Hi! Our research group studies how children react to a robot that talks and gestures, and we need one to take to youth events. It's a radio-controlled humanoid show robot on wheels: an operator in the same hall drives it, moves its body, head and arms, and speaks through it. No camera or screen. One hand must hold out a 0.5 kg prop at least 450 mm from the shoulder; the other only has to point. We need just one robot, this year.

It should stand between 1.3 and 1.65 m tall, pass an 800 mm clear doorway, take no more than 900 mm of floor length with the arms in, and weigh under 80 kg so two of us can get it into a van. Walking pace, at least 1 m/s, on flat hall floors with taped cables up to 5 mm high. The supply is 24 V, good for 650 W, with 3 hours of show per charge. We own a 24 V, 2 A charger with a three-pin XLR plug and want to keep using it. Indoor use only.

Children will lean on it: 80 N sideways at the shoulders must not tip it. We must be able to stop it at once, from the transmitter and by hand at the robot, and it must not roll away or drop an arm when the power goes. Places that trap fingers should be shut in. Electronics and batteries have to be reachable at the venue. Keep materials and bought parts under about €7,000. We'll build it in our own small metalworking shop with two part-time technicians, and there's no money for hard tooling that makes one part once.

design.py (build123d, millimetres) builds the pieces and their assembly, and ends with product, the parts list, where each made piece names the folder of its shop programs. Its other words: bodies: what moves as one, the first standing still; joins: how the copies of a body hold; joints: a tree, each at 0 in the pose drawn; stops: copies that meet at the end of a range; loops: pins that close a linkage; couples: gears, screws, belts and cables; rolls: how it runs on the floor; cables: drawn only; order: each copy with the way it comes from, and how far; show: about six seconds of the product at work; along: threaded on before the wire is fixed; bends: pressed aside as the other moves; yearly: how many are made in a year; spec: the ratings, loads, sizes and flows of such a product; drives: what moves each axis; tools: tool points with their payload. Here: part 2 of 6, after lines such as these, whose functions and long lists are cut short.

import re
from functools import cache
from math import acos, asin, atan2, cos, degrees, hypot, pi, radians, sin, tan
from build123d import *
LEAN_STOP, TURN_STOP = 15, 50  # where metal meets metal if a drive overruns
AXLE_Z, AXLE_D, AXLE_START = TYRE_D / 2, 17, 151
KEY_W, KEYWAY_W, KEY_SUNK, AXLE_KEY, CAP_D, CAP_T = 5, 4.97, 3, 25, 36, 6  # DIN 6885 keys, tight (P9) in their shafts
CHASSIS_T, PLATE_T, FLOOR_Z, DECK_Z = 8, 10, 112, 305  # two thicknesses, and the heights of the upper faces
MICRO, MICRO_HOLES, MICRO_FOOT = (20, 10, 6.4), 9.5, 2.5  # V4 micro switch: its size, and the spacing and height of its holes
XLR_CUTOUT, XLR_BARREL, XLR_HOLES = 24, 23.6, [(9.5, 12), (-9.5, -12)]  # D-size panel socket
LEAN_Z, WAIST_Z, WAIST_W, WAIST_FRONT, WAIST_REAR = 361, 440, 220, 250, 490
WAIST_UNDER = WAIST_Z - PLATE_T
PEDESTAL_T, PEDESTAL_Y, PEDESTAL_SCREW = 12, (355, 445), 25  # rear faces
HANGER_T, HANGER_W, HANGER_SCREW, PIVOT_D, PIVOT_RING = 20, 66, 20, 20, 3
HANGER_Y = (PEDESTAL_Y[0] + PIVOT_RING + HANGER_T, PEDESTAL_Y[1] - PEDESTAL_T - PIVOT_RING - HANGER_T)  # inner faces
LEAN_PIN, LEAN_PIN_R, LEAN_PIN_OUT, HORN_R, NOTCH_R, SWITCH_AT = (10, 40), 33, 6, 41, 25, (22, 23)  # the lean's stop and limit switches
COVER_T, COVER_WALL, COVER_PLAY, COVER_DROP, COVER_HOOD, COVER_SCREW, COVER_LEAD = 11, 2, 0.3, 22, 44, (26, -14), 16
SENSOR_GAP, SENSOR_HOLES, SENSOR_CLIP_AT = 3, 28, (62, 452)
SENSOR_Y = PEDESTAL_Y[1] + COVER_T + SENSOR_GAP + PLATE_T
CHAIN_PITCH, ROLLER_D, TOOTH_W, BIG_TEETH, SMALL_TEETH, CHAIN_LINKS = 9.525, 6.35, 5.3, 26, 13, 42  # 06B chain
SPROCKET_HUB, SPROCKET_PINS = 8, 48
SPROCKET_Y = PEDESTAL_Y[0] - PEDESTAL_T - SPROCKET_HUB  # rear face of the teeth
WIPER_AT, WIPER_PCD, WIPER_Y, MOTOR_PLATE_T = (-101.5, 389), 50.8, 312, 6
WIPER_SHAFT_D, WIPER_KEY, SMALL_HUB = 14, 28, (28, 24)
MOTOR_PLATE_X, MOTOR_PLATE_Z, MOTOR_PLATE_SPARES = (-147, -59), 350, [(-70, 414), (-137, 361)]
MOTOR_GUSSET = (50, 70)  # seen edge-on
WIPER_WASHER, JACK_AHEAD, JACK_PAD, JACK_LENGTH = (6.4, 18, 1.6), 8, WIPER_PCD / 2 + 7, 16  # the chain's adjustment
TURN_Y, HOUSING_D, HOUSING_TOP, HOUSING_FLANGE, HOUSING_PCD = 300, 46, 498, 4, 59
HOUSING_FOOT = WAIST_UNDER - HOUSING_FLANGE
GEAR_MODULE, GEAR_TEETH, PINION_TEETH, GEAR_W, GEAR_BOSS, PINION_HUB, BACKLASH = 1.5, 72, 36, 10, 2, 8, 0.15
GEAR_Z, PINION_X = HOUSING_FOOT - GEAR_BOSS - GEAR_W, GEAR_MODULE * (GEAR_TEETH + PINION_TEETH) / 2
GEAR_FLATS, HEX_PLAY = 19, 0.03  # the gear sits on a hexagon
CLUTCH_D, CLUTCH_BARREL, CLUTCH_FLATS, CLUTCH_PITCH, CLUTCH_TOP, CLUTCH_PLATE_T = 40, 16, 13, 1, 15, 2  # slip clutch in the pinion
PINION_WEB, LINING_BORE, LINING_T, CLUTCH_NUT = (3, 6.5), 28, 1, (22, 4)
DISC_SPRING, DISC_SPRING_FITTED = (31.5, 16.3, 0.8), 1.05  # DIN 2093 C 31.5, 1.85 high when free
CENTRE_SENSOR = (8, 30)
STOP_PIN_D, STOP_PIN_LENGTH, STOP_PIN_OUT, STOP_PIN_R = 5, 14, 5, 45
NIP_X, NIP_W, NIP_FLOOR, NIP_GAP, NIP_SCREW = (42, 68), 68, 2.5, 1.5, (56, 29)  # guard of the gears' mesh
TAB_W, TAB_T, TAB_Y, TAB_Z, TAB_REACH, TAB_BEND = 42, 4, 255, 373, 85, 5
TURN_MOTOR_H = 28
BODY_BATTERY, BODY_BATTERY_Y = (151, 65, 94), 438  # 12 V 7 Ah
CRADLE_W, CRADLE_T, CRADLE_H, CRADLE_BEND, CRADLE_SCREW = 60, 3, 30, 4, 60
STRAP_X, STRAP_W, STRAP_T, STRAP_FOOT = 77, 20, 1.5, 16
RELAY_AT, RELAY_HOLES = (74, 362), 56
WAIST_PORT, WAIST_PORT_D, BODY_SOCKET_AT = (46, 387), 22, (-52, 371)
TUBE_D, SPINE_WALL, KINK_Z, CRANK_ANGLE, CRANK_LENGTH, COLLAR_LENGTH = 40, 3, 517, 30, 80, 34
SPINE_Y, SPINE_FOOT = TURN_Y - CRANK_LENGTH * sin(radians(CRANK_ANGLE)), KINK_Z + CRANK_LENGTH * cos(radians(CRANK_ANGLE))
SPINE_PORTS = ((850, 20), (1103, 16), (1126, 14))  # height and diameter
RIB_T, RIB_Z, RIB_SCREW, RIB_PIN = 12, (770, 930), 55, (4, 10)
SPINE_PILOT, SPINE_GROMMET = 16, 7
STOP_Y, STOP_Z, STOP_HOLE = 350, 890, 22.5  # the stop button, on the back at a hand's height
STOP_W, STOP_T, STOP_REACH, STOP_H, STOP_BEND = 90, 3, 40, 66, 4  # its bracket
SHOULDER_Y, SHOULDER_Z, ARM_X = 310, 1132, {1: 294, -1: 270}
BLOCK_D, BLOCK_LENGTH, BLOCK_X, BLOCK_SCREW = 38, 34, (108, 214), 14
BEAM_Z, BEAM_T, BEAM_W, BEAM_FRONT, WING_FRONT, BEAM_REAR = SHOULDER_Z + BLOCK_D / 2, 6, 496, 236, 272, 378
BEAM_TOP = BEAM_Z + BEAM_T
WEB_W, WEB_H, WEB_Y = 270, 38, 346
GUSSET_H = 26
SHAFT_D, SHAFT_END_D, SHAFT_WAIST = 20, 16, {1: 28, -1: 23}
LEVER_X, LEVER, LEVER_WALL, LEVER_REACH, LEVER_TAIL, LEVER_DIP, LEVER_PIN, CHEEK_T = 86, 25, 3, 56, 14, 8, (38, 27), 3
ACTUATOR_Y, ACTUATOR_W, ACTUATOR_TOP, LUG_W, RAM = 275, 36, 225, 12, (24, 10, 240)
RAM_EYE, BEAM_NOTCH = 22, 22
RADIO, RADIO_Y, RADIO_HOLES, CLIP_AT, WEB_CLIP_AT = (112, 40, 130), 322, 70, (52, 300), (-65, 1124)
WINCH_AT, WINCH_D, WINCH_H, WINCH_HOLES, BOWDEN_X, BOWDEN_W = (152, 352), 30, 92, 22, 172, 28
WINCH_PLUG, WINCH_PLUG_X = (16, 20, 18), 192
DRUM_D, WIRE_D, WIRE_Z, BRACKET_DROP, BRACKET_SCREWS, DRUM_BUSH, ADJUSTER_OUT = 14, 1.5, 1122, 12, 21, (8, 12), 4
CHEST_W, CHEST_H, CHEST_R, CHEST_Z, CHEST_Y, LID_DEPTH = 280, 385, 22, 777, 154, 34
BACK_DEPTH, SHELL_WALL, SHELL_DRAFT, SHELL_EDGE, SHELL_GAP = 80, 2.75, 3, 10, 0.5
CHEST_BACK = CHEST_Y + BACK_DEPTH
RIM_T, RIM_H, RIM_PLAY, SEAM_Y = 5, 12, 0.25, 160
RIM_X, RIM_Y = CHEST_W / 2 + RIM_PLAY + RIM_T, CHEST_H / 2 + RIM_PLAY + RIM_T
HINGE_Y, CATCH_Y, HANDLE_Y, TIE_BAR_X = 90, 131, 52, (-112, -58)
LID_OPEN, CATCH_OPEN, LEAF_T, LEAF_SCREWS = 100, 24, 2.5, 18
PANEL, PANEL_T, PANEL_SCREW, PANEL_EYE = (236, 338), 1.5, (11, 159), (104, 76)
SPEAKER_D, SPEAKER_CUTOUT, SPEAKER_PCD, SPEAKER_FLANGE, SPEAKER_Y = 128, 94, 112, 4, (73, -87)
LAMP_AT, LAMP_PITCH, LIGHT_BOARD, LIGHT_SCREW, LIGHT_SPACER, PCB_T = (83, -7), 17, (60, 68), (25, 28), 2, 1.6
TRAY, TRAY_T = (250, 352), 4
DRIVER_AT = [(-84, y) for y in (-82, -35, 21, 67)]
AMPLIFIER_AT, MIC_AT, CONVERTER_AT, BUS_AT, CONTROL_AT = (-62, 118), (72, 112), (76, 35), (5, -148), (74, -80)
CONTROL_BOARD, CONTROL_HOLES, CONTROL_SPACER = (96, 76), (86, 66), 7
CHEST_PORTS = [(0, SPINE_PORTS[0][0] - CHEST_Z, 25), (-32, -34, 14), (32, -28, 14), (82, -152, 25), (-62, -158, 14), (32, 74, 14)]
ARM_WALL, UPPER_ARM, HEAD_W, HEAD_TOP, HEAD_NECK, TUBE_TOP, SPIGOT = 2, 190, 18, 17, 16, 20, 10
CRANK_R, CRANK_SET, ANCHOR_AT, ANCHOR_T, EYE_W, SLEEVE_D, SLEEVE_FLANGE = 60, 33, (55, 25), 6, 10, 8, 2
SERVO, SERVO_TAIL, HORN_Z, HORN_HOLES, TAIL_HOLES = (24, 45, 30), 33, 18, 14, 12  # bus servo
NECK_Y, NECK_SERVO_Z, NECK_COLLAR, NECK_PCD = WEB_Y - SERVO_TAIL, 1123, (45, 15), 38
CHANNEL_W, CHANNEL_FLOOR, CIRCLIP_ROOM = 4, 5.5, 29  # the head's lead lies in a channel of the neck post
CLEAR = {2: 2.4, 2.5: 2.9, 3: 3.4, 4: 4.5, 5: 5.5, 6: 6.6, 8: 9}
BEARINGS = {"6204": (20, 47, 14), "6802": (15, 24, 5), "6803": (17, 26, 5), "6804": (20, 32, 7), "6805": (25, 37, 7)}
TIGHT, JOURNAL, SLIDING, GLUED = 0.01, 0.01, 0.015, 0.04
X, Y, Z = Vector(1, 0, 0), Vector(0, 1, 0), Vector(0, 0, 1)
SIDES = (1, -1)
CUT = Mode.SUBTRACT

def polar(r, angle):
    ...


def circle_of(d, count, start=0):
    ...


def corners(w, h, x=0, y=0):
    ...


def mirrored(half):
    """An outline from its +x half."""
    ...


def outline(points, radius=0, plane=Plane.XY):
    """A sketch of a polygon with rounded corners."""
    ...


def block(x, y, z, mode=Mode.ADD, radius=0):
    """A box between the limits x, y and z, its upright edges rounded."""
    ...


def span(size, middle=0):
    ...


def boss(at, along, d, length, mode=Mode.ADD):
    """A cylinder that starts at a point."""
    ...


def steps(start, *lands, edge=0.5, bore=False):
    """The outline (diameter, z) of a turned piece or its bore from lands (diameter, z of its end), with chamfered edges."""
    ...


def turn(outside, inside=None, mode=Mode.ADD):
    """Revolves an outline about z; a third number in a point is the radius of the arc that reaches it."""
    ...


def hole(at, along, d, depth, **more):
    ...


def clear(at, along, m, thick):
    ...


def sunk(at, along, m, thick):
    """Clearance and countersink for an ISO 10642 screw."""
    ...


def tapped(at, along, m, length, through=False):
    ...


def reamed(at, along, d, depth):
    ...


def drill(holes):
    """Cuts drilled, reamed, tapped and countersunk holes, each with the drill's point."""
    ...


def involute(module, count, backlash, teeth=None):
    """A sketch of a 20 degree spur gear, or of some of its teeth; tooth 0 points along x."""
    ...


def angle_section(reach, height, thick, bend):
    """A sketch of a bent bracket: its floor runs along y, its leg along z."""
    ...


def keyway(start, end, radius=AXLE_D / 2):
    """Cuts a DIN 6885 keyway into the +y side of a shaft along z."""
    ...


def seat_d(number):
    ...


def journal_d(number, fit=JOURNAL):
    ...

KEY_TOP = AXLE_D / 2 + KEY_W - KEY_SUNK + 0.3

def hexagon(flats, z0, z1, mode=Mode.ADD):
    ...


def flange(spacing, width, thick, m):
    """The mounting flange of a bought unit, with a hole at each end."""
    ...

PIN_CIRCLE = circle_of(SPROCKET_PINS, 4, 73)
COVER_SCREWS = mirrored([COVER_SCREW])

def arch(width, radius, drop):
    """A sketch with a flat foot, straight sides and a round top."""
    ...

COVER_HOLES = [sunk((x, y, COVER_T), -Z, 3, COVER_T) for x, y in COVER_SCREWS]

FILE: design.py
@cache
def make_stop_cover():  # shuts in the stop pin and the limit switches; its hood closes the pedestal's notch
    inner, room = HORN_R + COVER_PLAY, COVER_T - COVER_WALL
    with BuildPart() as part:
        extrude(arch(HANGER_W, inner + COVER_WALL, COVER_DROP), COVER_T, dir=Z)
        extrude(arch(HANGER_W - 2 * COVER_WALL, inner, COVER_DROP - COVER_WALL), room, dir=Z, mode=CUT)
        with BuildSketch():
            add(arch(COVER_HOOD, inner + COVER_WALL, 0))
            Circle(inner, mode=CUT)
        extrude(amount=PEDESTAL_T, dir=-Z)
        for x, y in COVER_SCREWS:
            boss((x, y, 0), Z, 11, room)
        boss((0, 0, 0), Z, 7, COVER_T, CUT)
        block((-HANGER_W / 2, -SWITCH_AT[0]), span(4, COVER_LEAD), (0, 5.5), CUT)
        drill(COVER_HOLES)
    return part.part


HANGER_RISE = WAIST_UNDER - LEAN_Z
HANGER_BORE = 40
HANGER_HOLES = [tapped((x, HANGER_RISE, HANGER_T / 2), -Y, 6, 14) for x in span(2 * HANGER_SCREW)] + [reamed((0, LEAN_PIN_R, HANGER_T), -Z, LEAN_PIN[0], HANGER_T)]


def saddle(width, rise):
    """A sketch with a round bottom and a flat top."""
    with BuildSketch() as sketch:
        Circle(width / 2)
        Rectangle(width, rise, align=(Align.CENTER, Align.MIN))
    return sketch.sketch


def bearing_seat(number, top, through):
    """Cuts a bearing's seat with its lead-in, and the bore under it."""
    d, width = seat_d(number), BEARINGS[number][2]
    turn([(through, 0), (through, top - width), (d, top - width), (d, top - 0.4), (d + 0.8, top)], mode=CUT)


@cache
def make_hanger():  # the rear one carries the stop pin, which 70 N m bend to 200 MPa
    with BuildPart() as part:
        extrude(saddle(HANGER_W, HANGER_RISE), HANGER_T)
        bearing_seat("6204", HANGER_T, HANGER_BORE)
        drill(HANGER_HOLES)
    return part.part


PIVOT_GRIP = PEDESTAL_Y[1] - SPROCKET_Y + TOOTH_W  # from under the head to the sprocket's face
PIVOT_THREAD = (PIVOT_GRIP + 2, PIVOT_GRIP + 21)
PIVOT_RELIEF = (13, PIVOT_GRIP - 1, PIVOT_THREAD[0])
PIVOT_HEAD, PIVOT_FLATS = 6, 24
PIVOT = steps(-PIVOT_HEAD, (28, 0), (PIVOT_D - 0.01, PIVOT_RELIEF[1]), (16, PIVOT_THREAD[1]), edge=1)
PIVOT_HOLES = [reamed((0, 0, -PIVOT_HEAD), Z, 6, 12)]


def groove(d, start, end):
    turn([(80, start), (80, end)], [(d, start), (d, end)], CUT)


@cache
def make_pivot_shaft():
    with BuildPart() as part:
        turn(PIVOT)
        groove(*PIVOT_RELIEF)
        for s in SIDES:
            block((s * PIVOT_FLATS / 2, s * PIVOT_FLATS), span(PIVOT_FLATS), (-PIVOT_HEAD, 0), CUT)
        drill(PIVOT_HOLES)
    return part.part


def sleeve(d, bore, length):
    """Outline and bore of a plain spacer."""
    return steps(0, (d, length), edge=0.3), steps(0, (bore, length), edge=0.3, bore=True)


PIVOT_SPACER_LENGTH = HANGER_Y[1] - HANGER_Y[0] + 2 * (HANGER_T - BEARINGS["6204"][2])
BEARING_RING, BEARING_SPACER = sleeve(27, PIVOT_D + 0.1, PIVOT_RING), sleeve(27, PIVOT_D + 0.1, PIVOT_SPACER_LENGTH)


@cache
def make_bearing_ring():  # faced to fit between pedestal and bearing
    with BuildPart() as part:
        turn(*BEARING_RING)
    return part.part


@cache
def make_bearing_spacer():
    with BuildPart() as part:
        turn(*BEARING_SPACER)
    return part.part


STRAP_SCREW_Y = BODY_BATTERY[1] / 2 + STRAP_T + STRAP_FOOT - 6
WAIST_HANGER_HOLES = [sunk((x, y, PLATE_T), -Z, 6, PLATE_T) for y in (HANGER_Y[0] - HANGER_T / 2, HANGER_Y[1] + HANGER_T / 2) for x in span(2 * HANGER_SCREW)]
WAIST_SENSOR_HOLES = [sunk((x, SENSOR_Y - PLATE_T / 2, PLATE_T), -Z, 4, PLATE_T) for x in span(SENSOR_HOLES)]
WAIST_STRAP_HOLES = [tapped((x, y, PLATE_T), -Z, 4, PLATE_T, True) for x, y in corners(2 * STRAP_X, 2 * STRAP_SCREW_Y, y=BODY_BATTERY_Y)]
WAIST_RELAY_HOLES = [tapped((x, RELAY_AT[1], PLATE_T), -Z, 4, PLATE_T, True) for x in span(RELAY_HOLES, RELAY_AT[0])]
WAIST_SOCKET_HOLES = [tapped((BODY_SOCKET_AT[0] + x, BODY_SOCKET_AT[1] + y, PLATE_T), -Z, 3, PLATE_T, True) for x, y in XLR_HOLES]
WAIST_HOLES = WAIST_HANGER_HOLES + WAIST_SENSOR_HOLES + WAIST_STRAP_HOLES + WAIST_RELAY_HOLES + WAIST_SOCKET_HOLES + [reamed((PINION_X, TURN_Y, PLATE_T), -Z, 10, PLATE_T)]
WAIST_HOLES += [tapped((x, BODY_BATTERY_Y, PLATE_T), -Z, 4, PLATE_T, True) for x in span(2 * CRADLE_SCREW)]
WAIST_HOLES += [tapped((x, TURN_Y + y, 0), Z, 4, PLATE_T, True) for x, y in circle_of(HOUSING_PCD, 4, 45)]
STOP_PINS = [polar(STOP_PIN_R, 90 + s * (TURN_STOP + 2 * degrees(asin(STOP_PIN_D / 2 / STOP_PIN_R)))) for s in SIDES]
NIP_SCREWS = [(NIP_SCREW[0], s * NIP_SCREW[1]) for s in SIDES]
WAIST_GUARD_HOLES = [tapped((x, TURN_Y + y, 0), Z, 3, 6.5) for x, y in NIP_SCREWS]
WAIST_HOLES += WAIST_GUARD_HOLES + [reamed((x, TURN_Y + y, 0), Z, STOP_PIN_D, PLATE_T) for x, y in STOP_PINS]
WAIST_CLIP_HOLES = [tapped((*SENSOR_CLIP_AT, 0), Z, 4, PLATE_T, True)]
WAIST_HOLES += WAIST_CLIP_HOLES + [hole((0, TURN_Y + STOP_PIN_R, PLATE_T), -Z, 7, PLATE_T + 5, tap=CENTRE_SENSOR[0], tap_depth=PLATE_T + 3, pitch=1)]


@cache
def make_waist_plate():
    with BuildPart() as part:
        block(span(WAIST_W), (WAIST_FRONT, WAIST_REAR), (0, PLATE_T), radius=2)
        boss((0, TURN_Y, 0), Z, HOUSING_D + 0.3, PLATE_T, CUT)
        boss((*WAIST_PORT, 0), Z, WAIST_PORT_D, PLATE_T, CUT)
        boss((*BODY_SOCKET_AT, 0), Z, XLR_CUTOUT, PLATE_T, CUT)
        drill(WAIST_HOLES)
    return part.part


WIPER_SCREWS = circle_of(WIPER_PCD, 3)
MOTOR_PLATE_HOLES = [hole((x, z, MOTOR_PLATE_T), -Z, 5, MOTOR_PLATE_T + 1) for x, z in MOTOR_PLATE_SPARES]


@cache
def make_motor_plate():
    """The motor slides in its slots."""
    with BuildPart() as part:
        with BuildSketch():
            add(outline([(x, z) for x, z in zip(MOTOR_PLATE_X + MOTOR_PLATE_X[::-1], (MOTOR_PLATE_Z, MOTOR_PLATE_Z, WAIST_UNDER, WAIST_UNDER))]))
            with Locations(WIPER_AT):
                SlotOverall(26, 22, mode=CUT)
                with Locations(*WIPER_SCREWS):
                    SlotOverall(CLEAR[6] + 4, CLEAR[6], mode=CUT)
        extrude(amount=MOTOR_PLATE_T)
        drill(MOTOR_PLATE_HOLES)
    return part.part


JACK_HOLES = [tapped((-JACK_AHEAD, WIPER_AT[1] - WAIST_UNDER, MOTOR_PLATE_T), -Z, 6, MOTOR_PLATE_T, True)]


@cache
def make_motor_gusset():
    """Takes the chain's twist off the motor plate's weld, and its pull through the jack screw."""
    (reach, height), relief, toe = MOTOR_GUSSET, 6, 8
    with BuildPart() as part:
        extrude(outline([(-reach, 0), (-reach, -toe), (-toe, -height), (0, -height), (0, -relief), (-relief, 0)]), MOTOR_PLATE_T)
        drill(JACK_HOLES)
    return part.part


TAB_H = WAIST_UNDER - TAB_Z
TAB_WINDOW, TAB_EYE = (-2, TAB_H - 18, 7, 5), (8, TAB_H - 37, 4)
TURN_MOTOR_SCREWS, TURN_MOTOR_HOLE = corners(28, 32, y=TURN_Y - TAB_Y + 10), 5  # wide, so that the motor centres on the pinion's pin


@cache
def make_turn_bracket():
    """The hanging tab."""
    with BuildPart() as part:
        extrude(angle_section(TAB_REACH, TAB_H, TAB_T, TAB_BEND), TAB_W / 2, both=True)
        block(span(TAB_WINDOW[2], TAB_WINDOW[0]), (0, TAB_T), span(TAB_WINDOW[3], TAB_WINDOW[1]), CUT)
        boss((TAB_EYE[0], 0, TAB_EYE[1]), Y, TAB_EYE[2], TAB_T, CUT)
        for x, y in TURN_MOTOR_SCREWS:
            boss((x, y, 0), Z, TURN_MOTOR_HOLE, TAB_T, CUT)
    return part.part


SENSOR_PLATE_SCREWS = [tapped((x, 0, 0), Z, 3, PLATE_T, True) for x in span(SENSOR_HOLES)]
SENSOR_PLATE_HOLES = SENSOR_PLATE_SCREWS + [tapped((x, HANGER_RISE, PLATE_T / 2), -Y, 4, 12) for x in span(SENSOR_HOLES)]


@cache
def make_sensor_plate():
    with BuildPart() as part:
        extrude(saddle(SENSOR_HOLES + 12, HANGER_RISE), PLATE_T)
        boss((0, 0, 0), Z, 10, PLATE_T, CUT)
        drill(SENSOR_PLATE_HOLES)
    return part.part


HOUSING = steps(HOUSING_FOOT, (HOUSING_PCD + 13, WAIST_UNDER), (HOUSING_D, HOUSING_TOP))
HOUSING_BORE = steps(HOUSING_FOOT, (seat_d("6805"), HOUSING_FOOT + 7), (33, HOUSING_TOP - 7), (seat_d("6805"), HOUSING_TOP), bore=True)
HOUSING_HOLES = [sunk((x, y, HOUSING_FOOT), Z, 4, HOUSING_FLANGE) for x, y in circle_of(HOUSING_PCD, 4, 45)]


@cache
def make_turn_housing():
    with BuildPart() as part:
        turn(HOUSING, HOUSING_BORE)
        drill(HOUSING_HOLES)
    return part.part


TURN_SPACER_LENGTH = HOUSING_TOP - HOUSING_FOOT - 2 * BEARINGS["6805"][2]
TURN_SPACER = steps(0, (28, 2), (32, TURN_SPACER_LENGTH - 2), (28, TURN_SPACER_LENGTH), edge=0.3), steps(0, (25.2, TURN_SPACER_LENGTH), edge=0.3, bore=True)


@cache
def make_turn_spacer():  # faced to fit between the inner rings, which the cap screw clamps through the gear; the housing centres it
    with BuildPart() as part:
        turn(*TURN_SPACER)
    return part.part


GEAR_HUB = [(28, GEAR_W), (28, GEAR_W + GEAR_BOSS)]
GEAR_BORE = steps(0, (GEAR_FLATS - 0.2, GEAR_W + GEAR_BOSS), edge=1, bore=True)
GEAR_HOLES = [reamed((0, STOP_PIN_R, GEAR_W), -Z, STOP_PIN_D, GEAR_W)]


@cache
def make_turn_gear():
    with BuildPart() as part:
        extrude(involute(GEAR_MODULE, GEAR_TEETH, BACKLASH), GEAR_W, dir=Z)
        turn(GEAR_HUB)
        turn(GEAR_BORE, mode=CUT)
        hexagon(GEAR_FLATS, 0, GEAR_W + GEAR_BOSS, CUT)
        drill(GEAR_HOLES)
    return part.part


NIP_H = WAIST_UNDER - GEAR_Z + NIP_GAP + NIP_FLOOR


@cache
def make_gear_guard():  # fills the nip on both sides of the mesh and closes it from below
    with BuildPart() as part:
        block(NIP_X, span(NIP_W), (0, NIP_H), radius=2)
        for x, teeth in ((0, GEAR_TEETH), (PINION_X, PINION_TEETH)):
            boss((x, 0, NIP_FLOOR), Z, GEAR_MODULE * (teeth + 2) + 2 * NIP_GAP, NIP_H, CUT)
        for x, y in NIP_SCREWS:
            boss((x, y, 0), Z, CLEAR[3], NIP_H, CUT)
    return part.part


CLUTCH_HUB = steps(-PINION_HUB, (22, -0.5), (CLUTCH_D, PINION_WEB[0] - LINING_T), (CLUTCH_BARREL - 0.05, CLUTCH_TOP), edge=0.4)
CLUTCH_BORE = steps(-PINION_HUB, (8, CLUTCH_TOP), bore=True)
CLUTCH_HOLES = [hole((11, 0, -PINION_HUB / 2), -X, 3, 23)]
CLUTCH_FLATS_Z, CLUTCH_PLATE_Z = PINION_WEB[1] + LINING_T / 2, PINION_WEB[1] + LINING_T
DISC_SPRING_Z = CLUTCH_PLATE_Z + CLUTCH_PLATE_T


@cache
def make_clutch_hub():  # pinned to the motor's shaft; the pinion runs on its barrel, and its flats drive the clutch plate
    with BuildPart() as part:
        turn(CLUTCH_HUB, CLUTCH_BORE)
        for s in SIDES:
            block((s * (CLUTCH_FLATS - 0.05) / 2, s * CLUTCH_BARREL), span(CLUTCH_BARREL), (CLUTCH_FLATS_Z, CLUTCH_TOP), CUT)
        drill(CLUTCH_HOLES)
    return part.part


@cache
def make_clutch_plate():
    with BuildPart() as part:
        with BuildSketch() as opening:
            Circle(CLUTCH_BARREL / 2 + 0.1)
            Rectangle(CLUTCH_FLATS + 0.1, CLUTCH_D, mode=Mode.INTERSECT)
        boss((0, 0, 0), Z, CLUTCH_D, CLUTCH_PLATE_T)
        extrude(opening.sketch, CLUTCH_PLATE_T, mode=CUT)
    return part.part


@cache
def make_disc_spring():  # as fitted
    outside, bore, thick = DISC_SPRING
    with BuildPart() as part:
        turn([(outside - 1, 0), (outside, 0), (outside, thick), (bore + 1, DISC_SPRING_FITTED)], [(bore, DISC_SPRING_FITTED - thick), (bore, DISC_SPRING_FITTED)])
    return part.part


@cache
def make_clutch_nut():
    with BuildPart() as part:
        hexagon(CLUTCH_NUT[0], 0, CLUTCH_NUT[1])
        boss((0, 0, 0), Z, CLUTCH_BARREL, CLUTCH_NUT[1], CUT)
    return part.part


PINION_BORE = steps(0, (CLUTCH_D + 1, PINION_WEB[0]), (CLUTCH_BARREL, PINION_WEB[1]), (CLUTCH_D + 1, GEAR_W), edge=0.3, bore=True)


@cache
def make_turn_pinion():  # the clutch lies in its two recesses
    with BuildPart() as part:
        extrude(involute(GEAR_MODULE, PINION_TEETH, BACKLASH), GEAR_W, dir=Z)
        turn(PINION_BORE, mode=CUT)
    return part.part


PINION_PIN = steps(GEAR_Z + 2.5, (7.95, WAIST_UNDER), (10.04, WAIST_Z), edge=0.4)
PINION_PIN_HOLES = [tapped((0, 0, WAIST_Z), -Z, 4, 8)]


@cache
def make_pinion_pin():  # the clutch hub's upper bearing, which takes the tooth force off the hanging tab; a screw pulls it
    with BuildPart() as part:
        turn(PINION_PIN)
        drill(PINION_PIN_HOLES)
    return part.part


CRADLE_END = STRAP_X + BODY_BATTERY[0] / 2 + CRADLE_BEND + CRADLE_T
CRADLE_HOLES = [sunk((x, 0, CRADLE_T), -Z, 4, CRADLE_T) for x in span(2 * CRADLE_SCREW)]


@cache
def make_battery_cradle():  # its ends keep the batteries from sliding when the waist leans
    with BuildPart() as part:
        with BuildSketch(Plane.XZ) as section:
            for inset, mode in ((0, Mode.ADD), (CRADLE_T, CUT)):
                Polygon(*mirrored([(CRADLE_END - inset, inset), (CRADLE_END - inset, CRADLE_H)]), align=None, mode=mode)
            for z, radius in ((CRADLE_T, CRADLE_BEND), (0, CRADLE_BEND + CRADLE_T)):
                fillet([v for v in section.vertices() if abs(v.Y - z) < 0.01], radius)
        extrude(amount=CRADLE_W / 2, both=True)
        drill(CRADLE_HOLES)
    return part.part


STRAP_BEND, STRAP_H = 2, CRADLE_T + BODY_BATTERY[2]


@cache
def make_battery_strap():
    inner, top, t = BODY_BATTERY[1] / 2 + 0.5, STRAP_H, STRAP_T
    end = BODY_BATTERY[1] / 2 + t + STRAP_FOOT
    with BuildPart() as part:
        with BuildSketch(Plane.YZ) as section:
            Polygon(*[(inner, top), (inner, 0), (end, 0), (end, t), (inner + t, t), (inner + t, top + t),
                      (-inner - t, top + t), (-inner - t, t), (-end, t), (-end, 0), (-inner, 0), (-inner, top)], align=None)
            for y, z, radius in ((inner, top, 0), (inner + t, top + t, t), (inner, 0, t), (inner + t, t, 0)):
                fillet([section.vertices().sort_by_distance((s * y, z, 0))[0] for s in SIDES], STRAP_BEND + radius)
        extrude(amount=STRAP_W / 2, both=True)
        for y in span(2 * STRAP_SCREW_Y):
            boss((0, y, 0), Z, CLEAR[4], t, CUT)
    return part.part


# ---------------------------------------------------------------- bought parts of the waist
def pitch_radius(teeth):
    return CHAIN_PITCH / 2 / sin(pi / teeth)


@cache
def chain_rollers():
    """The rollers' centres about the lean axis, as seen from the front; the first lies on the large sprocket, along x."""
    small, big_r, small_r = Vector(WIPER_AT[0], WIPER_AT[1] - LEAN_Z), pitch_radius(BIG_TEETH), pitch_radius(SMALL_TEETH)
    heading, spread = degrees(atan2(small.Y, small.X)), degrees(acos((big_r - small_r) / small.length))
    upper, lower = heading - spread, heading + spread
    arc = lambda centre, r, a, b: [centre + Vector(polar(r, a + (b - a) * k / 400)) for k in range(401)]
    line = lambda a, b: [a + (b - a) * (k / 2000) for k in range(2000)]
    first, middle, last = arc(Vector(), big_r, 0, upper), arc(small, small_r, upper, lower), arc(Vector(), big_r, lower, 360)
    path = first + line(first[-1], middle[0]) + middle + line(middle[-1], last[0]) + last
    rollers = [path[0]]
    for a, b in zip(path, path[1:]):
        near, far = (a - rollers[-1]).length, (b - rollers[-1]).length
        if far >= CHAIN_PITCH and len(rollers) < CHAIN_LINKS:
            rollers.append(a + (b - a) * ((CHAIN_PITCH - near) / (far - near)))
    return [(r.X, r.Y) for r in rollers]


@cache
def make_chain():
    rollers, plate, play = chain_rollers(), 1.3, 0.25
    with BuildPart() as part:
        with BuildSketch() as links:
            for a, b in zip(rollers, [*rollers[1:], rollers[0]]):
                with Locations(Pos((a[0] + b[0]) / 2, (a[1] + b[1]) / 2) * Rot(0, 0, degrees(atan2(b[1] - a[1], b[0] - a[0])))):
                    Rectangle(CHAIN_PITCH, 6, mode=Mode.ADD)
            with Locations(*rollers):
                Circle(4.1)
        extrude(Pos(0, 0, TOOTH_W + play) * links.sketch, plate, dir=Z)
        extrude(Pos(0, 0, -play) * links.sketch, plate, dir=-Z)
        with Locations(*[(x, y, TOOTH_W / 2) for x, y in rollers]):
            Cylinder(ROLLER_D / 2, TOOTH_W + 2 * play)
            Cylinder(1.6, TOOTH_W + 2 * play + 2 * plate + 3)
    return part.part


def sprocket(teeth):
    """A sketch of a 06B sprocket; a roller's seat lies along x."""
    r = pitch_radius(teeth)
    with BuildSketch() as sketch:
        Circle(r + 2.4)
        with PolarLocations(r, teeth):
            Circle(ROLLER_D / 2 + 0.04, mode=CUT)
            Polygon((-1, -3), (4, -4.9), (4, 4.9), (-1, 3), align=None, mode=CUT)
    return sketch.sketch


@cache
def make_large_sprocket():
    with BuildPart() as part:
        extrude(sprocket(BIG_TEETH), TOOTH_W)
        boss((0, 0, 0), -Z, 62, SPROCKET_HUB)
        with Locations((0, 0, TOOTH_W)):
            Hole(PIVOT_D / 2)
            with Locations(*PIN_CIRCLE):
                Hole(2.51)
    return part.part


SMALL_SPROCKET_HOLES = [tapped((0, SMALL_HUB[0] / 2, -SMALL_HUB[1] / 2), -Y, 5, 6)]


@cache
def make_small_sprocket():
    with BuildPart() as part:
        extrude(sprocket(SMALL_TEETH), TOOTH_W)
        boss((0, 0, 0), -Z, *SMALL_HUB)
        Hole(WIPER_SHAFT_D / 2)
        block(span(KEY_W), (0, KEY_TOP - (AXLE_D - WIPER_SHAFT_D) / 2), (-SMALL_HUB[1], TOOTH_W), CUT)
        drill(SMALL_SPROCKET_HOLES)
    return part.part


WIPER_HOLES = [tapped((x, y, 0), Z, 6, 12) for x, y in WIPER_SCREWS]
WIPER_CAN = (-39, 29)  # the motor's axis, beside the output and in front of the plate

@cache
def make_wiper_gearbox():
    """Worm housing of the wiper motor; z looks forward from the mounting bosses."""
    x, z = WIPER_CAN
    with BuildPart() as part:
        turn(steps(12, (66, 42), (58, 47), (14, 51), edge=2))
        boss((0, 0, 0), Z, 24, 12)
        for a, b in WIPER_SCREWS:
            boss((a, b, 0), Z, 14, 14)
        block((WIPER_PCD / 2, JACK_PAD), span(8), span(8, JACK_AHEAD))  # the jack screw's pad
        boss((x, -14, z), Y, 22, 42)
        boss((x, 28, z), Y, 50, 6)
        with Locations((0, 0, 47)):
            with PolarLocations(16, 4, 5, 240):
                Box(18, 2, 3)
        with Locations(Pos(-15, -17, 47) * Rot(0, 0, -42)):
            Box(42, 15, 10)
            with Locations((4, 0, 5), (13, 0, 5)):
                Box(1, 15, 2, mode=CUT)
            with Locations((-8, 0, 5)):
                Box(24, 1, 2, mode=CUT)
            with Locations((-26, -4, 2), (-26, 4, 2)):
                Box(12, 4.8, 0.8)
        for a, b in circle_of(62, 4, 20):
            boss((a, b, 38), Z, 9, 7)
        for a, b in circle_of(50, 3, 5) + circle_of(50, 3, 65)[::2]:
            boss((a, b, 47), Z, 4, 1)
        boss((0, 0, 0), Z, WIPER_SHAFT_D + 0.2, 36, CUT)
        drill(WIPER_HOLES)
    return part.part


@cache
def make_wiper_motor():
    with BuildPart() as part:
        turn([*steps(0, (55, 4), (53, 75), (58, 78), (40, 83), edge=1), (16, 87), (12, 87), (12, 91), (8, 93)])
    return part.part


def d_shaft(d, start, end, flat):
    """A motor's shaft with a flat on its +y side, between the limits of flat."""
    turn(steps(start, (d - 0.02, end), edge=0.3))
    block(span(d), (d / 2 - d / 8, d), flat, CUT)


WIPER_END = WIPER_Y - SPROCKET_Y - SMALL_HUB[1] - 1
WIPER_KEYWAY = (WIPER_END + 2, WIPER_END + 2 + WIPER_KEY)


@cache
def make_wiper_shaft():
    with BuildPart() as part:
        turn(steps(WIPER_END, (WIPER_SHAFT_D - 0.02, 35.9)))
        keyway(*WIPER_KEYWAY, WIPER_SHAFT_D / 2)
    return part.part


TURN_MOTOR_HOLES = [tapped((x, y - TURN_Y + TAB_Y, 0), Z, 4, 8) for x, y in TURN_MOTOR_SCREWS]


@cache
def make_turn_motor():
    with BuildPart() as part:
        block(span(40), (-18, 40), (0, TURN_MOTOR_H), radius=4)
        boss((0, 40, 13), Y, 30, 57)
        boss((0, 97, 13), Y, 26, 12)
        boss((0, 0, 4), Z, 8.2, TURN_MOTOR_H, CUT)
        drill(TURN_MOTOR_HOLES)
    return part.part


@cache
def make_turn_motor_shaft():
    gear = GEAR_Z - TAB_Z - TAB_T
    with BuildPart() as part:
        turn(steps(4.1, (7.98, gear + 2), edge=0.3))
        boss((-4, 0, gear - PINION_HUB / 2), X, 3, 8, CUT)
    return part.part


@cache
def make_lean_sensor():
    with BuildPart() as part:
        flange(SENSOR_HOLES, 12, 3, 3)
        turn(steps(0, (20, 14), edge=1))
        boss((0, 0, 0), Z, 6.2, 10, CUT)
    return part.part


@cache
def make_lean_sensor_shaft():
    with BuildPart() as part:
        turn(steps(PEDESTAL_Y[1] - SENSOR_Y - 4, (6.08, 9.9), edge=0.3))
    return part.part


BLADE_W, BLADE_T, BLADE_ROOT, BLADE_TANG, MICRO_TOP = 4, 0.3, -9, 5, MICRO[1] - MICRO_FOOT


def blade_tang(mode):
    """The leaf's root, which is moulded into the switch's case."""
    block((BLADE_ROOT, BLADE_ROOT + BLADE_T), (MICRO_TOP - BLADE_TANG, MICRO_TOP), span(BLADE_W), mode)


@cache
def make_micro_switch():  # the origin lies between its holes
    with BuildPart() as part:
        block(span(MICRO[0]), (-MICRO_FOOT, MICRO_TOP), span(MICRO[2]), radius=0.5)
        blade_tang(CUT)
        for x in span(MICRO_HOLES):
            boss((x, 0, -MICRO[2] / 2), Z, CLEAR[2], MICRO[2], CUT)
    return part.part


@cache
def make_switch_lever(rise):
    under = [(BLADE_ROOT, MICRO_TOP), (BLADE_ROOT + 2, MICRO_TOP), (MICRO[0] / 2 + 1, MICRO_TOP + rise)]
    with BuildPart() as part:
        extrude(outline([*under, *[(x, y + BLADE_T) for x, y in reversed(under)]]), BLADE_W / 2, both=True)
        blade_tang(Mode.ADD)
    return part.part


@cache
def make_centre_sensor():  # sees the gear's stop pin when the torso looks ahead, and so sets the encoder's zero after the clutch has slipped
    with BuildPart() as part:
        turn(steps(0, CENTRE_SENSOR))
    return part.part


BODY_POLES = [(BODY_BATTERY[0] / 2 - 14, y, BODY_BATTERY[2] + 6) for y in span(40)]
PLUS, MINUS = 0, 1  # the front tag and the rear one


@cache
def make_body_battery():
    with BuildPart() as part:
        block(span(BODY_BATTERY[0]), span(BODY_BATTERY[1]), (0, BODY_BATTERY[2]), radius=3)
        fillet(part.edges().group_by(Axis.Z)[-1], 2)
        for x, y, z in BODY_POLES:
            block(span(10, x), span(6.3, y), (z - 6, z))
    return part.part


@cache
def make_tag_boot():
    with BuildPart() as part:
        block(span(16), span(12), (-6, 5), radius=2)
        block(span(9.8), span(6.1), (-6, 0), CUT)
    return part.part


@cache
def make_body_relay():
    with BuildPart() as part:
        flange(RELAY_HOLES, 22, 3, 4)
        block(span(RELAY_HOLES - 12), span(24), (0, 36), radius=3)
    return part.part


# ---------------------------------------------------------------- spine and shoulders
MITRE = CRANK_ANGLE / 2
TURN_HEX = (GEAR_Z + 0.5, HOUSING_FOOT + 0.5)
TURN_SHAFT = steps(TURN_HEX[0], (22, TURN_HEX[1]), (journal_d("6805", -SLIDING), HOUSING_TOP), (28, HOUSING_TOP + 1), (HOUSING_D, KINK_Z + 8))
TURN_SHAFT_HOLES = [tapped((0, 0, TURN_HEX[0]), Z, 8, 20)]


def mitre(z, angle, keep):
    """Cuts a piece along z at a slant about x."""
    split(bisect_by=Plane((0, 0, z), X, (0, *polar(1, 90 + angle))), keep=keep)


def tube(d, wall, start, end):
    turn([(d, start), (d, end)], [(d - 2 * wall, start), (d - 2 * wall, end)])


@cache
def make_turn_shaft():
    with BuildPart() as part:
        turn(TURN_SHAFT)
        mitre(KINK_Z, MITRE, Keep.BOTTOM)
        with BuildSketch(Plane.XY.offset(TURN_HEX[0])):
            Circle(HOUSING_D / 2)
            RegularPolygon((GEAR_FLATS - HEX_PLAY) / 2, 6, major_radius=False, mode=CUT)
        extrude(amount=TURN_HEX[1] - TURN_HEX[0], mode=CUT)
        drill(TURN_SHAFT_HOLES)
    return part.part


COLLAR_WALL = 2.9


@cache
def make_spine_collar():
    with BuildPart() as part:
        tube(HOUSING_D, COLLAR_WALL, -10, COLLAR_LENGTH)
        mitre(0, -MITRE, Keep.TOP)
    return part.part


@cache
def make_spine_crank():
    """Its lower mitre seats on the turn shaft inside the collar, which sets its length and its turn."""
    with BuildPart() as part:
        tube(TUBE_D, SPINE_WALL, -10, CRANK_LENGTH + 10)
        mitre(0, -MITRE, Keep.TOP)
        mitre(CRANK_LENGTH, -MITRE, Keep.BOTTOM)
    return part.part


SPINE_HOLES = [hole((0, -TUBE_D / 2, z), Y, d, 10) for z, d in (*SPINE_PORTS, *[(z, RIB_PIN[0]) for z in RIB_Z])]


@cache
def make_spine():
    with BuildPart() as part:
        tube(TUBE_D, SPINE_WALL, SPINE_FOOT - 10, BEAM_Z)
        mitre(SPINE_FOOT, MITRE, Keep.TOP)
        drill(SPINE_HOLES)
    return part.part


SPINE_PLUG = steps(-10, (TUBE_D - 2 * SPINE_WALL - 0.4, 0), (SPINE_PILOT, BEAM_T))


@cache
def make_spine_plug():  # pilots the beam on the spine
    with BuildPart() as part:
        turn(SPINE_PLUG)
    return part.part


RIB_HOLES = [tapped((x, CHEST_BACK, 0), Y, 5, 13) for x in span(2 * RIB_SCREW)] + [hole((0, CHEST_BACK, 0), Y, *RIB_PIN)]
RIB_END, LUG_GAP = LEVER_X + 18, LUG_W + 0.4
RIB_PIN_HOLES = [hole((s * RIB_END, ACTUATOR_Y, 0), -s * X, 6.1, RIB_END - LEVER_X) for s in SIDES]
LOWER_RIB_HOLES = RIB_HOLES + RIB_PIN_HOLES + [tapped((s * (LEVER_X - LUG_GAP / 2), ACTUATOR_Y, 0), -s * X, 6, 13) for s in SIDES]


@cache
def make_lower_rib():  # the shoulder actuators stand in its slots
    with BuildPart() as part:
        block(span(2 * RIB_END), (CHEST_BACK, SPINE_Y + 32), span(RIB_T), radius=3)
        boss((0, SPINE_Y, -RIB_T / 2), Z, TUBE_D + 0.3, RIB_T, CUT)
        for s in SIDES:
            block(span(LUG_GAP, s * LEVER_X), (ACTUATOR_Y - 13, SPINE_Y + 40), span(RIB_T), CUT, 3)
        drill(LOWER_RIB_HOLES)
    return part.part


RIB_RADIO_HOLES = [clear((x, RADIO_Y, -RIB_T / 2), Z, 4, RIB_T) for x in span(RADIO_HOLES)]
UPPER_RIB_HOLES = RIB_HOLES + RIB_RADIO_HOLES


@cache
def make_upper_rib():
    with BuildPart() as part:
        block(span(2 * RIB_SCREW + 16), (CHEST_BACK, RADIO_Y + 14), span(RIB_T), radius=3)
        boss((0, SPINE_Y, -RIB_T / 2), Z, TUBE_D + 0.3, RIB_T, CUT)
        drill(UPPER_RIB_HOLES)
    return part.part


STOP_TOP = RIB_Z[1] - RIB_T / 2
STOP_SCREWS = [(x, STOP_Y - RADIO_Y) for x in span(RADIO_HOLES)]


@cache
def make_stop_bracket():  # hangs under the upper rib, and is the stop button's yellow ground
    with BuildPart() as part:
        extrude(angle_section(STOP_REACH, STOP_H, STOP_T, STOP_BEND), STOP_W / 2, both=True)
        boss((0, 0, STOP_TOP - STOP_Z), Y, STOP_HOLE, STOP_T, CUT)
        for x, y in STOP_SCREWS:
            boss((x, y, 0), Z, CLEAR[4], STOP_T, CUT)
    return part.part


BLOCK_MIDDLES = [x + BLOCK_LENGTH / 2 for x in BLOCK_X]
BEAM_BLOCK_HOLES = [sunk((s * x, y, BEAM_T), -Z, 5, BEAM_T) for s in SIDES for x in BLOCK_MIDDLES for y in span(2 * BLOCK_SCREW, SHOULDER_Y)]
NECK_SCREWS = circle_of(NECK_PCD, 3, 30)
BEAM_NECK_HOLES = [sunk((x, NECK_Y + y, 0), Z, 3, BEAM_T) for x, y in NECK_SCREWS]
BEAM_WINCH_HOLES = [sunk((WINCH_AT[0], y, 0), Z, 3, BEAM_T) for y in span(WINCH_HOLES, WINCH_AT[1])]
BEAM_CLIP_HOLES = [tapped((s * CLIP_AT[0], CLIP_AT[1], 0), Z, 4, BEAM_T, True) for s in SIDES]
BEAM_HOLES = BEAM_BLOCK_HOLES + BEAM_NECK_HOLES + BEAM_WINCH_HOLES + BEAM_CLIP_HOLES
LEAD_HOLE, WINCH_LEAD_Z = 9, BEAM_TOP + 38


@cache
def make_shoulder_beam():
    """The levers rise through its two notches."""
    notch, inner = SHOULDER_Y + BEAM_NOTCH, LEVER_X - 27
    with BuildPart() as part:
        half = [(inner, BEAM_FRONT), (inner, notch), (BLOCK_X[0], notch), (BLOCK_X[0], WING_FRONT), (BEAM_W / 2, WING_FRONT), (BEAM_W / 2, BEAM_REAR)]
        extrude(outline(mirrored(half), 3), BEAM_T)
        for at, d in (((0, NECK_Y), CIRCLIP_ROOM), ((0, SPINE_Y), SPINE_PILOT + 0.3), (WINCH_AT, 10)):
            boss((*at, 0), Z, d, BEAM_T, CUT)
        block(span(BEAM_T + 0.2, BOWDEN_X + BEAM_T / 2), span(BOWDEN_W + 0.2, WINCH_AT[1]), (0, BEAM_T), CUT)
        drill(BEAM_HOLES)
    return part.part


WEB_CLIP_HOLES = [tapped((*WEB_CLIP_AT, 0), Z, 4, BEAM_T, True)]
WEB_HOLES = WEB_CLIP_HOLES + [clear((0, z, 0), Z, 3, BEAM_T) for z in span(TAIL_HOLES, NECK_SERVO_Z)]


@cache
def make_beam_web():
    with BuildPart() as part:
        block(span(WEB_W), (BEAM_Z - WEB_H, BEAM_Z), (0, BEAM_T))
        drill(WEB_HOLES)
    return part.part


@cache
def make_beam_gusset():  # ties the beam's web to the spine
    front, low, relief = SPINE_Y - 10, BEAM_Z - GUSSET_H, 6
    with BuildPart() as part:
        extrude(outline([(front, low), (WEB_Y, low), (WEB_Y, BEAM_Z - relief), (WEB_Y - relief, BEAM_Z), (front, BEAM_Z)]), BEAM_T)
    return part.part


WIRE_Y = span(DRUM_D + WIRE_D)
ADJUSTER_HOLES = [tapped((y, WIRE_Z, BEAM_T), -Z, 6, BEAM_T, True) for y in WIRE_Y]
BOWDEN_HOLES = ADJUSTER_HOLES + [tapped((y, WIRE_Z - BRACKET_DROP, BEAM_T / 2), Y, 3, 7) for y in span(BRACKET_SCREWS)]


@cache
def make_bowden_stop():
    """Stands through the beam: it holds the sheaths below, and the winch motor's lead above."""
    with BuildPart() as part:
        block(span(BOWDEN_W), (WIRE_Z - BRACKET_DROP, BEAM_TOP + 50), (0, BEAM_T), radius=1)
        boss((0, WINCH_LEAD_Z, 0), Z, LEAD_HOLE, BEAM_T, CUT)
        drill(BOWDEN_HOLES)
    return part.part


BLOCK_BORE = 24.6
BLOCK_HOLES = [tapped((x, BLOCK_D / 2, BLOCK_LENGTH / 2), -Y, 5, 9) for x in span(2 * BLOCK_SCREW)]


@cache
def make_shoulder_block():
    with BuildPart() as part:
        extrude(saddle(BLOCK_D, BLOCK_D / 2), BLOCK_LENGTH)
        bearing_seat("6804", BLOCK_LENGTH, BLOCK_BORE)
        drill(BLOCK_HOLES)
    return part.part


def shoulder_shaft(side):
    """Outline and pin holes; z is the distance from the robot's middle."""
    inner, outer, end = BLOCK_X[0] + BLOCK_LENGTH, BLOCK_X[1], SHAFT_END_D - 0.02
    waist = [(23, inner + 1.5), (SHAFT_WAIST[side], outer - 1.5)] if SHAFT_WAIST[side] > 23 else []
    lands = [(end, LEVER_X + LEVER / 2), (SHAFT_D + JOURNAL, inner), *waist, (23, outer), (SHAFT_D + JOURNAL, ARM_X[side] - HEAD_W / 2), (end, ARM_X[side] + HEAD_W / 2)]
    up = Vector(polar(1, 90 + side * LEVER_DIP))
    pins = [reamed(up * SHAFT_END_D / 2 + Z * LEVER_X, -up, 6, SHAFT_END_D + 1), reamed((SHAFT_END_D / 2, 0, ARM_X[side]), -X, 6, SHAFT_END_D + 1)]
    return steps(LEVER_X - LEVER / 2, *lands), pins


@cache
def make_left_shoulder_shaft():
    with BuildPart() as part:
        turn(shoulder_shaft(1)[0])
        drill(shoulder_shaft(1)[1])
    return part.part


@cache
def make_right_shoulder_shaft():
    with BuildPart() as part:
        turn(shoulder_shaft(-1)[0])
        drill(shoulder_shaft(-1)[1])
    return part.part


LEVER_HOLES = [reamed((LEVER / 2, 0, 0), -X, SHAFT_END_D, LEVER + 1), reamed((0, 0, LEVER / 2), -Z, 6, LEVER + 1)]


@cache
def make_lever():
    with BuildPart() as part:
        with BuildSketch(Plane.XZ.offset(-LEVER_TAIL)):
            Rectangle(LEVER, LEVER)
            Rectangle(LEVER - 2 * LEVER_WALL, LEVER - 2 * LEVER_WALL, mode=CUT)
        extrude(amount=LEVER_TAIL + LEVER_REACH)
        drill(LEVER_HOLES)
    return part.part


CHEEK_HOLES = [hole((0, 0, CHEEK_T), -Z, 6.1, CHEEK_T + 1)]


@cache
def make_lever_cheek():
    with BuildPart() as part:
        extrude(saddle(24, LEVER_PIN[1] + 4), CHEEK_T)
        drill(CHEEK_HOLES)
    return part.part


DRUM_TOP, DRUM_GROOVE = BEAM_Z - 2 - WIRE_Z, (DRUM_D, -5, 5)
DRUM_FOOT = -BRACKET_DROP - BEAM_T
DRUM = steps(DRUM_FOOT, (DRUM_BUSH[0] - 0.05, 1 - BRACKET_DROP), (20, DRUM_TOP))
DRUM_SET, WIRE_CLAMP = [tapped((0, 10, DRUM_TOP - 7), -Y, 5, 8, True)], [tapped((0, 0, DRUM_FOOT), Z, 4, 1.5 - DRUM_FOOT)]
DRUM_HOLES = [reamed((0, 0, DRUM_TOP), -Z, 6, 17), *DRUM_SET, *WIRE_CLAMP]
DRUM_HOLES += [hole((s * DRUM_D / 2, 0, 0), -s * X, 2, DRUM_D / 2, countersink=4) for s in SIDES]


@cache
def make_drum():  # the cord is clamped in its cross hole, and keeps a dead turn on each side of it
    with BuildPart() as part:
        turn(DRUM)
        groove(*DRUM_GROOVE)
        drill(DRUM_HOLES)
    return part.part


BRACKET_REACH = BOWDEN_X + BEAM_T / 2 - WINCH_AT[0]
BRACKET_SCREW_HOLES = [clear((BRACKET_REACH, y, 0), Z, 3, BEAM_T) for y in span(BRACKET_SCREWS)]
BRACKET_HOLES = BRACKET_SCREW_HOLES + [reamed((0, 0, BEAM_T), -Z, DRUM_BUSH[1], BEAM_T)]


@cache
def make_drum_bracket():  # takes the cord's pull off the motor's shaft
    with BuildPart() as part:
        block((-11, BRACKET_REACH + 5), span(BOWDEN_W + 2), (0, BEAM_T), radius=3)
        drill(BRACKET_HOLES)
    return part.part


def spherical_eye(width):
    """Cuts an actuator's eye along x, drawn as the room that its ball gives the pin"""
    with BuildPart() as bore:
        turn([(SLEEVE_D + 1, -width / 2), (SLEEVE_D, -3), (SLEEVE_D, 3), (SLEEVE_D + 1, width / 2)])
    add(Rot(0, 90, 0) * bore.part, mode=CUT)


@cache
def make_shoulder_actuator():  # the origin is the tail pin; its motor lies behind the tube
    with BuildPart() as part:
        extrude(Plane.YZ * saddle(16, 15), LUG_W / 2, both=True)
        block(span(ACTUATOR_W), (-ACTUATOR_W / 2, 56), (14, 50), radius=8)
        block(span(ACTUATOR_W), span(ACTUATOR_W), (50, ACTUATOR_TOP), radius=4)
        block(span(ACTUATOR_W + 3), span(ACTUATOR_W + 3), (ACTUATOR_TOP - 8, ACTUATOR_TOP), radius=5)
        boss((0, 38, 50), Z, 35, 80)
        block(span(RAM[0] + 0.2), span(RAM[1] + 0.2), (70, ACTUATOR_TOP), CUT)
        spherical_eye(LUG_W)
    return part.part


@cache
def make_shoulder_ram():  # a flat push bar, thin enough to pass under the lever's tail; it buckles at 8 kN
    with BuildPart() as part:
        block(span(RAM[0]), span(RAM[1]), (-RAM[2], 0))
        boss((-RAM[0] / 2, 0, 0), X, RAM_EYE, RAM[0])
        spherical_eye(RAM[0])
    return part.part


TAIL_BUSH, RAM_BUSH = ((steps(0, (SLEEVE_D - 0.05, length), edge=0.2), [(6.1, 0), (6.1, length)]) for length in (LUG_GAP, LEVER))


@cache
def make_tail_bush():  # faced to fit the rib's slot and clamped in it; the actuator turns on it
    with BuildPart() as part:
        turn(*TAIL_BUSH)
    return part.part


@cache
def make_ram_bush():  # faced to fit the lever's cheeks and clamped between them; the ram turns on it
    with BuildPart() as part:
        turn(*RAM_BUSH)
    return part.part


WINCH_SOCKETS = [tapped((0, y, 0), Z, 3, 7) for y in span(WINCH_HOLES)]


@cache
def make_winch_motor():
    with BuildPart() as part:
        turn(steps(0, (WINCH_D, 18), (WINCH_D - 1, WINCH_H - 20), (WINCH_D - 2, WINCH_H - 4), (7, WINCH_H), edge=1))
        for x in span(WINCH_D - 10):
            block(span(1, x), span(4), (WINCH_H - 4, WINCH_H + 1))
        for z in (10, WINCH_H - 22):
            groove(WINCH_D - 2, z, z + 1)
        for x, y in circle_of(WINCH_D - 2, 4, 0):
            block(span(5, x), span(5, y), (WINCH_H - 18, WINCH_H - 10), CUT)
        boss((0, -WINCH_D / 2, WINCH_H - 38), Y, 3, 3, CUT)
        boss((0, 0, 0), Z, 6.1, 14, CUT)
        drill(WINCH_SOCKETS)
    return part.part


@cache
def make_winch_plug():
    with BuildPart() as part:
        block(span(WINCH_PLUG[0]), span(WINCH_PLUG[1]), (0, WINCH_PLUG[2]), radius=2)
        block(span(1.5), span(WINCH_PLUG[1]), (WINCH_PLUG[2] - 6, WINCH_PLUG[2]), CUT)
    return part.part


@cache
def make_winch_shaft():
    with BuildPart() as part:
        d_shaft(6, -23, 13.9, (-23, -9))
    return part.part


ADJUSTER_THREAD = 16


@cache
def make_adjuster():
    with BuildPart() as part:
        turn(steps(-ADJUSTER_THREAD, (6, 0), (10, 14)), [(2.2, -ADJUSTER_THREAD), (2.2, 6), (5.4, 6), (5.4, 14)])
    return part.part


RADIO_SOCKETS = [tapped((x, 0, 0), Z, 4, 12) for x in span(RADIO_HOLES)]


@cache
def make_radio():
    with BuildPart() as part:
        block(span(RADIO[0]), span(RADIO[1]), (0, RADIO[2]))
        fillet(part.edges().filter_by(Axis.Y).group_by(Axis.Z)[-1], 16)
        for z in range(60, 111, 16):
            for s in SIDES:
                block(span(26, s * 36), (-RADIO[1] / 2, 3 - RADIO[1] / 2), span(6, z), CUT)
        boss((0, 12, RADIO[2]), Z, 8, 30)  # aerial
        boss((0, RADIO[1] / 2, 40), Y, 16, 6)  # key switch
        drill(RADIO_SOCKETS)
    return part.part


CLIP_REACH, CLIP_T = 14, 1.5


@cache
def make_cable_clip(bore):
    with BuildPart() as part:
        block(span(10), (-5, CLIP_REACH), (0, CLIP_T))
        boss((-5, CLIP_REACH, bore / 2 + CLIP_T), X, bore + 2 * CLIP_T, 10)
        boss((-5, CLIP_REACH, bore / 2 + CLIP_T), X, bore, 10, CUT)
        boss((0, 0, 0), Z, CLEAR[4], CLIP_T, CUT)
    return part.part


# ---------------------------------------------------------------- chest
def shell_body(depth, inset, below=0):
    """The drafted, round-edged form of a chest shell, inset from its outside."""
    grow = below * tan(radians(SHELL_DRAFT)) - inset
    with BuildPart() as form:
        with BuildSketch(Plane.XY.offset(-below)):
            RectangleRounded(CHEST_W + 2 * grow, CHEST_H + 2 * grow, CHEST_R + grow)
        extrude(amount=below + depth - inset, taper=SHELL_DRAFT)
        fillet(form.edges().group_by(Axis.Z)[-1], SHELL_EDGE - inset)
    return form.part


SPEAKER_SCREWS = [(x, y + v) for y in SPEAKER_Y for x, v in circle_of(SPEAKER_PCD, 4, 45)]
LAMP_GRID = [(i * LAMP_PITCH, j * LAMP_PITCH) for j in (1, 0, -1) for i in (-1, 0, 1)]
LIGHT_SCREWS = [(s * LIGHT_SCREW[0], s * LIGHT_SCREW[1]) for s in SIDES]
FACE_OPENINGS = [(0, y, SPEAKER_CUTOUT) for y in SPEAKER_Y] + [(x, y, CLEAR[4]) for x, y in SPEAKER_SCREWS]
FACE_OPENINGS += [(LAMP_AT[0] + x, LAMP_AT[1] + y, d) for spots, d in ((LAMP_GRID, 5.5), (LIGHT_SCREWS, CLEAR[3])) for x, y in spots]
FACE_OPENINGS += [(*PANEL_SCREW, CLEAR[3]), (*PANEL_EYE, 3)]
CHEST_SCREWS = [(x, z - CHEST_Z) for z in RIB_Z for x in span(2 * RIB_SCREW)]
TRAY_OPENINGS = CHEST_PORTS + [(x, y, CLEAR[5]) for x, y in CHEST_SCREWS]
BACK_OPENINGS = [(-x, y, d) for x, y, d in TRAY_OPENINGS]


def pierce(openings, start, end):
    for x, y, d in openings:
        boss((x, y, start), Z, d, end - start, CUT)


@cache
def make_chest_lid():
    with BuildPart() as part:
        add(shell_body(LID_DEPTH, 0, -SHELL_GAP))
        add(shell_body(LID_DEPTH, SHELL_WALL, 1), mode=CUT)
        pierce(FACE_OPENINGS, LID_DEPTH - 5, LID_DEPTH)
    return part.part


@cache
def make_chest_back():
    with BuildPart() as part:
        add(shell_body(BACK_DEPTH, 0, -SHELL_GAP))
        add(shell_body(BACK_DEPTH, SHELL_WALL, 1), mode=CUT)
        pierce(BACK_OPENINGS, BACK_DEPTH - 5, BACK_DEPTH)
    return part.part


RIM_RADIUS, SEAM = CHEST_R + RIM_PLAY + RIM_T / 2, 0.5
HINGE_HOLES = [tapped((-RIM_X, y, 0), X, 3, RIM_T, True) for at in span(2 * HINGE_Y) for y in span(LEAF_SCREWS, at)]
CATCH_HOLES = [tapped((RIM_X, y, 0), -X, 3, RIM_T, True) for at in span(2 * CATCH_Y) for y in span(LEAF_SCREWS, at)]
HANDLE_HOLES = [tapped((RIM_X, y, 0), -X, 3, RIM_T, True) for y in span(2 * HANDLE_Y)]
TIE_BAR_SOCKETS = [tapped((x, -RIM_Y, 0), Y, 3, RIM_T, True) for x in TIE_BAR_X]
LID_RIM_HOLES = HINGE_HOLES + CATCH_HOLES
BACK_RIM_HOLES = LID_RIM_HOLES + HANDLE_HOLES + TIE_BAR_SOCKETS


def rim():
    """A hoop of flat bar whose ends meet on the hinge side."""
    with BuildSketch() as hoop:
        RectangleRounded(2 * RIM_X, 2 * RIM_Y, RIM_RADIUS + RIM_T / 2)
        RectangleRounded(2 * (RIM_X - RIM_T), 2 * (RIM_Y - RIM_T), RIM_RADIUS - RIM_T / 2, mode=CUT)
        with Locations((-RIM_X, SEAM_Y)):
            Rectangle(4 * RIM_T, SEAM, mode=CUT)
    extrude(hoop.sketch, RIM_H / 2, both=True)


@cache
def make_lid_rim():
    with BuildPart() as part:
        rim()
        drill(LID_RIM_HOLES)
    return part.part


@cache
def make_back_rim():
    with BuildPart() as part:
        rim()
        drill(BACK_RIM_HOLES)
    return part.part


@cache
def make_chest_panel():
    with BuildPart() as part:
        block(span(PANEL[0]), span(PANEL[1]), (0, PANEL_T), radius=4)
        pierce(FACE_OPENINGS, 0, PANEL_T)
    return part.part


# Bought modules on the tray: hole spacing, width and height
DRIVER, AMPLIFIER, MIC_RECEIVER, CONVERTER, BUS_BAR = (60, 44, 18), (110, 56, 26), (80, 50, 20), (68, 56, 24), (70, 20, 16)
MODULES = [(DRIVER, at) for at in DRIVER_AT] + [(AMPLIFIER, AMPLIFIER_AT), (MIC_RECEIVER, MIC_AT), (CONVERTER, CONVERTER_AT), (BUS_BAR, BUS_AT)]
TRAY_MODULE_HOLES = [tapped((x, at[1], TRAY_T), -Z, 3, TRAY_T, True) for size, at in MODULES for x in span(size[0], at[0])]
TRAY_BOARD_HOLES = [tapped((x, y, TRAY_T), -Z, 3, TRAY_T, True) for x, y in corners(*CONTROL_HOLES, *CONTROL_AT)]
TRAY_HOLES = TRAY_MODULE_HOLES + TRAY_BOARD_HOLES


@cache
def make_tray():
    with BuildPart() as part:
        block(span(TRAY[0]), span(TRAY[1]), (0, TRAY_T), radius=14)
        pierce(TRAY_OPENINGS, 0, TRAY_T)
        drill(TRAY_HOLES)
    return part.part


@cache
def make_module(spacing, width, height):
    """A finned module with a terminal strip along its lower edge."""
    with BuildPart() as part:
        flange(spacing, width, 3, 3)
        block(span(spacing - 10), span(width), (0, height), radius=2)
        for x in range(-(spacing // 2) + 12, spacing // 2 - 10, 6):
            block(span(3, x), (10 - width / 2, width), (height - 4, height), CUT)
    return part.part


@cache
def make_control_board():
    with BuildPart() as part:
        block(span(CONTROL_BOARD[0]), span(CONTROL_BOARD[1]), (0, PCB_T))
        pierce([(x, y, 3.2) for x, y in corners(*CONTROL_HOLES)], 0, PCB_T)
    return part.part


LEAD_PITCH, LIGHT_PLUG = 2.54, (0, -26)


@cache
def make_light_board():
    """Its parts look into the chest, the lamps stand on its other face."""
    with BuildPart() as part:
        block(span(LIGHT_BOARD[0]), span(LIGHT_BOARD[1]), (0, PCB_T))
        pierce([(-x, y, 3.2) for x, y in LIGHT_SCREWS] + [(u, y, 0.9) for x, y in LAMP_GRID for u in span(LEAD_PITCH, x)], 0, PCB_T)
    return part.part


@cache
def make_lamp():
    with BuildPart() as part:
        turn([(5.8, 0), (5.8, 1), (5, 1), (5, 6.1), (0, 8.6, 2.5)])
        for x in span(LEAD_PITCH):
            boss((x, 0, 0), -Z, 0.6, 4)
    return part.part
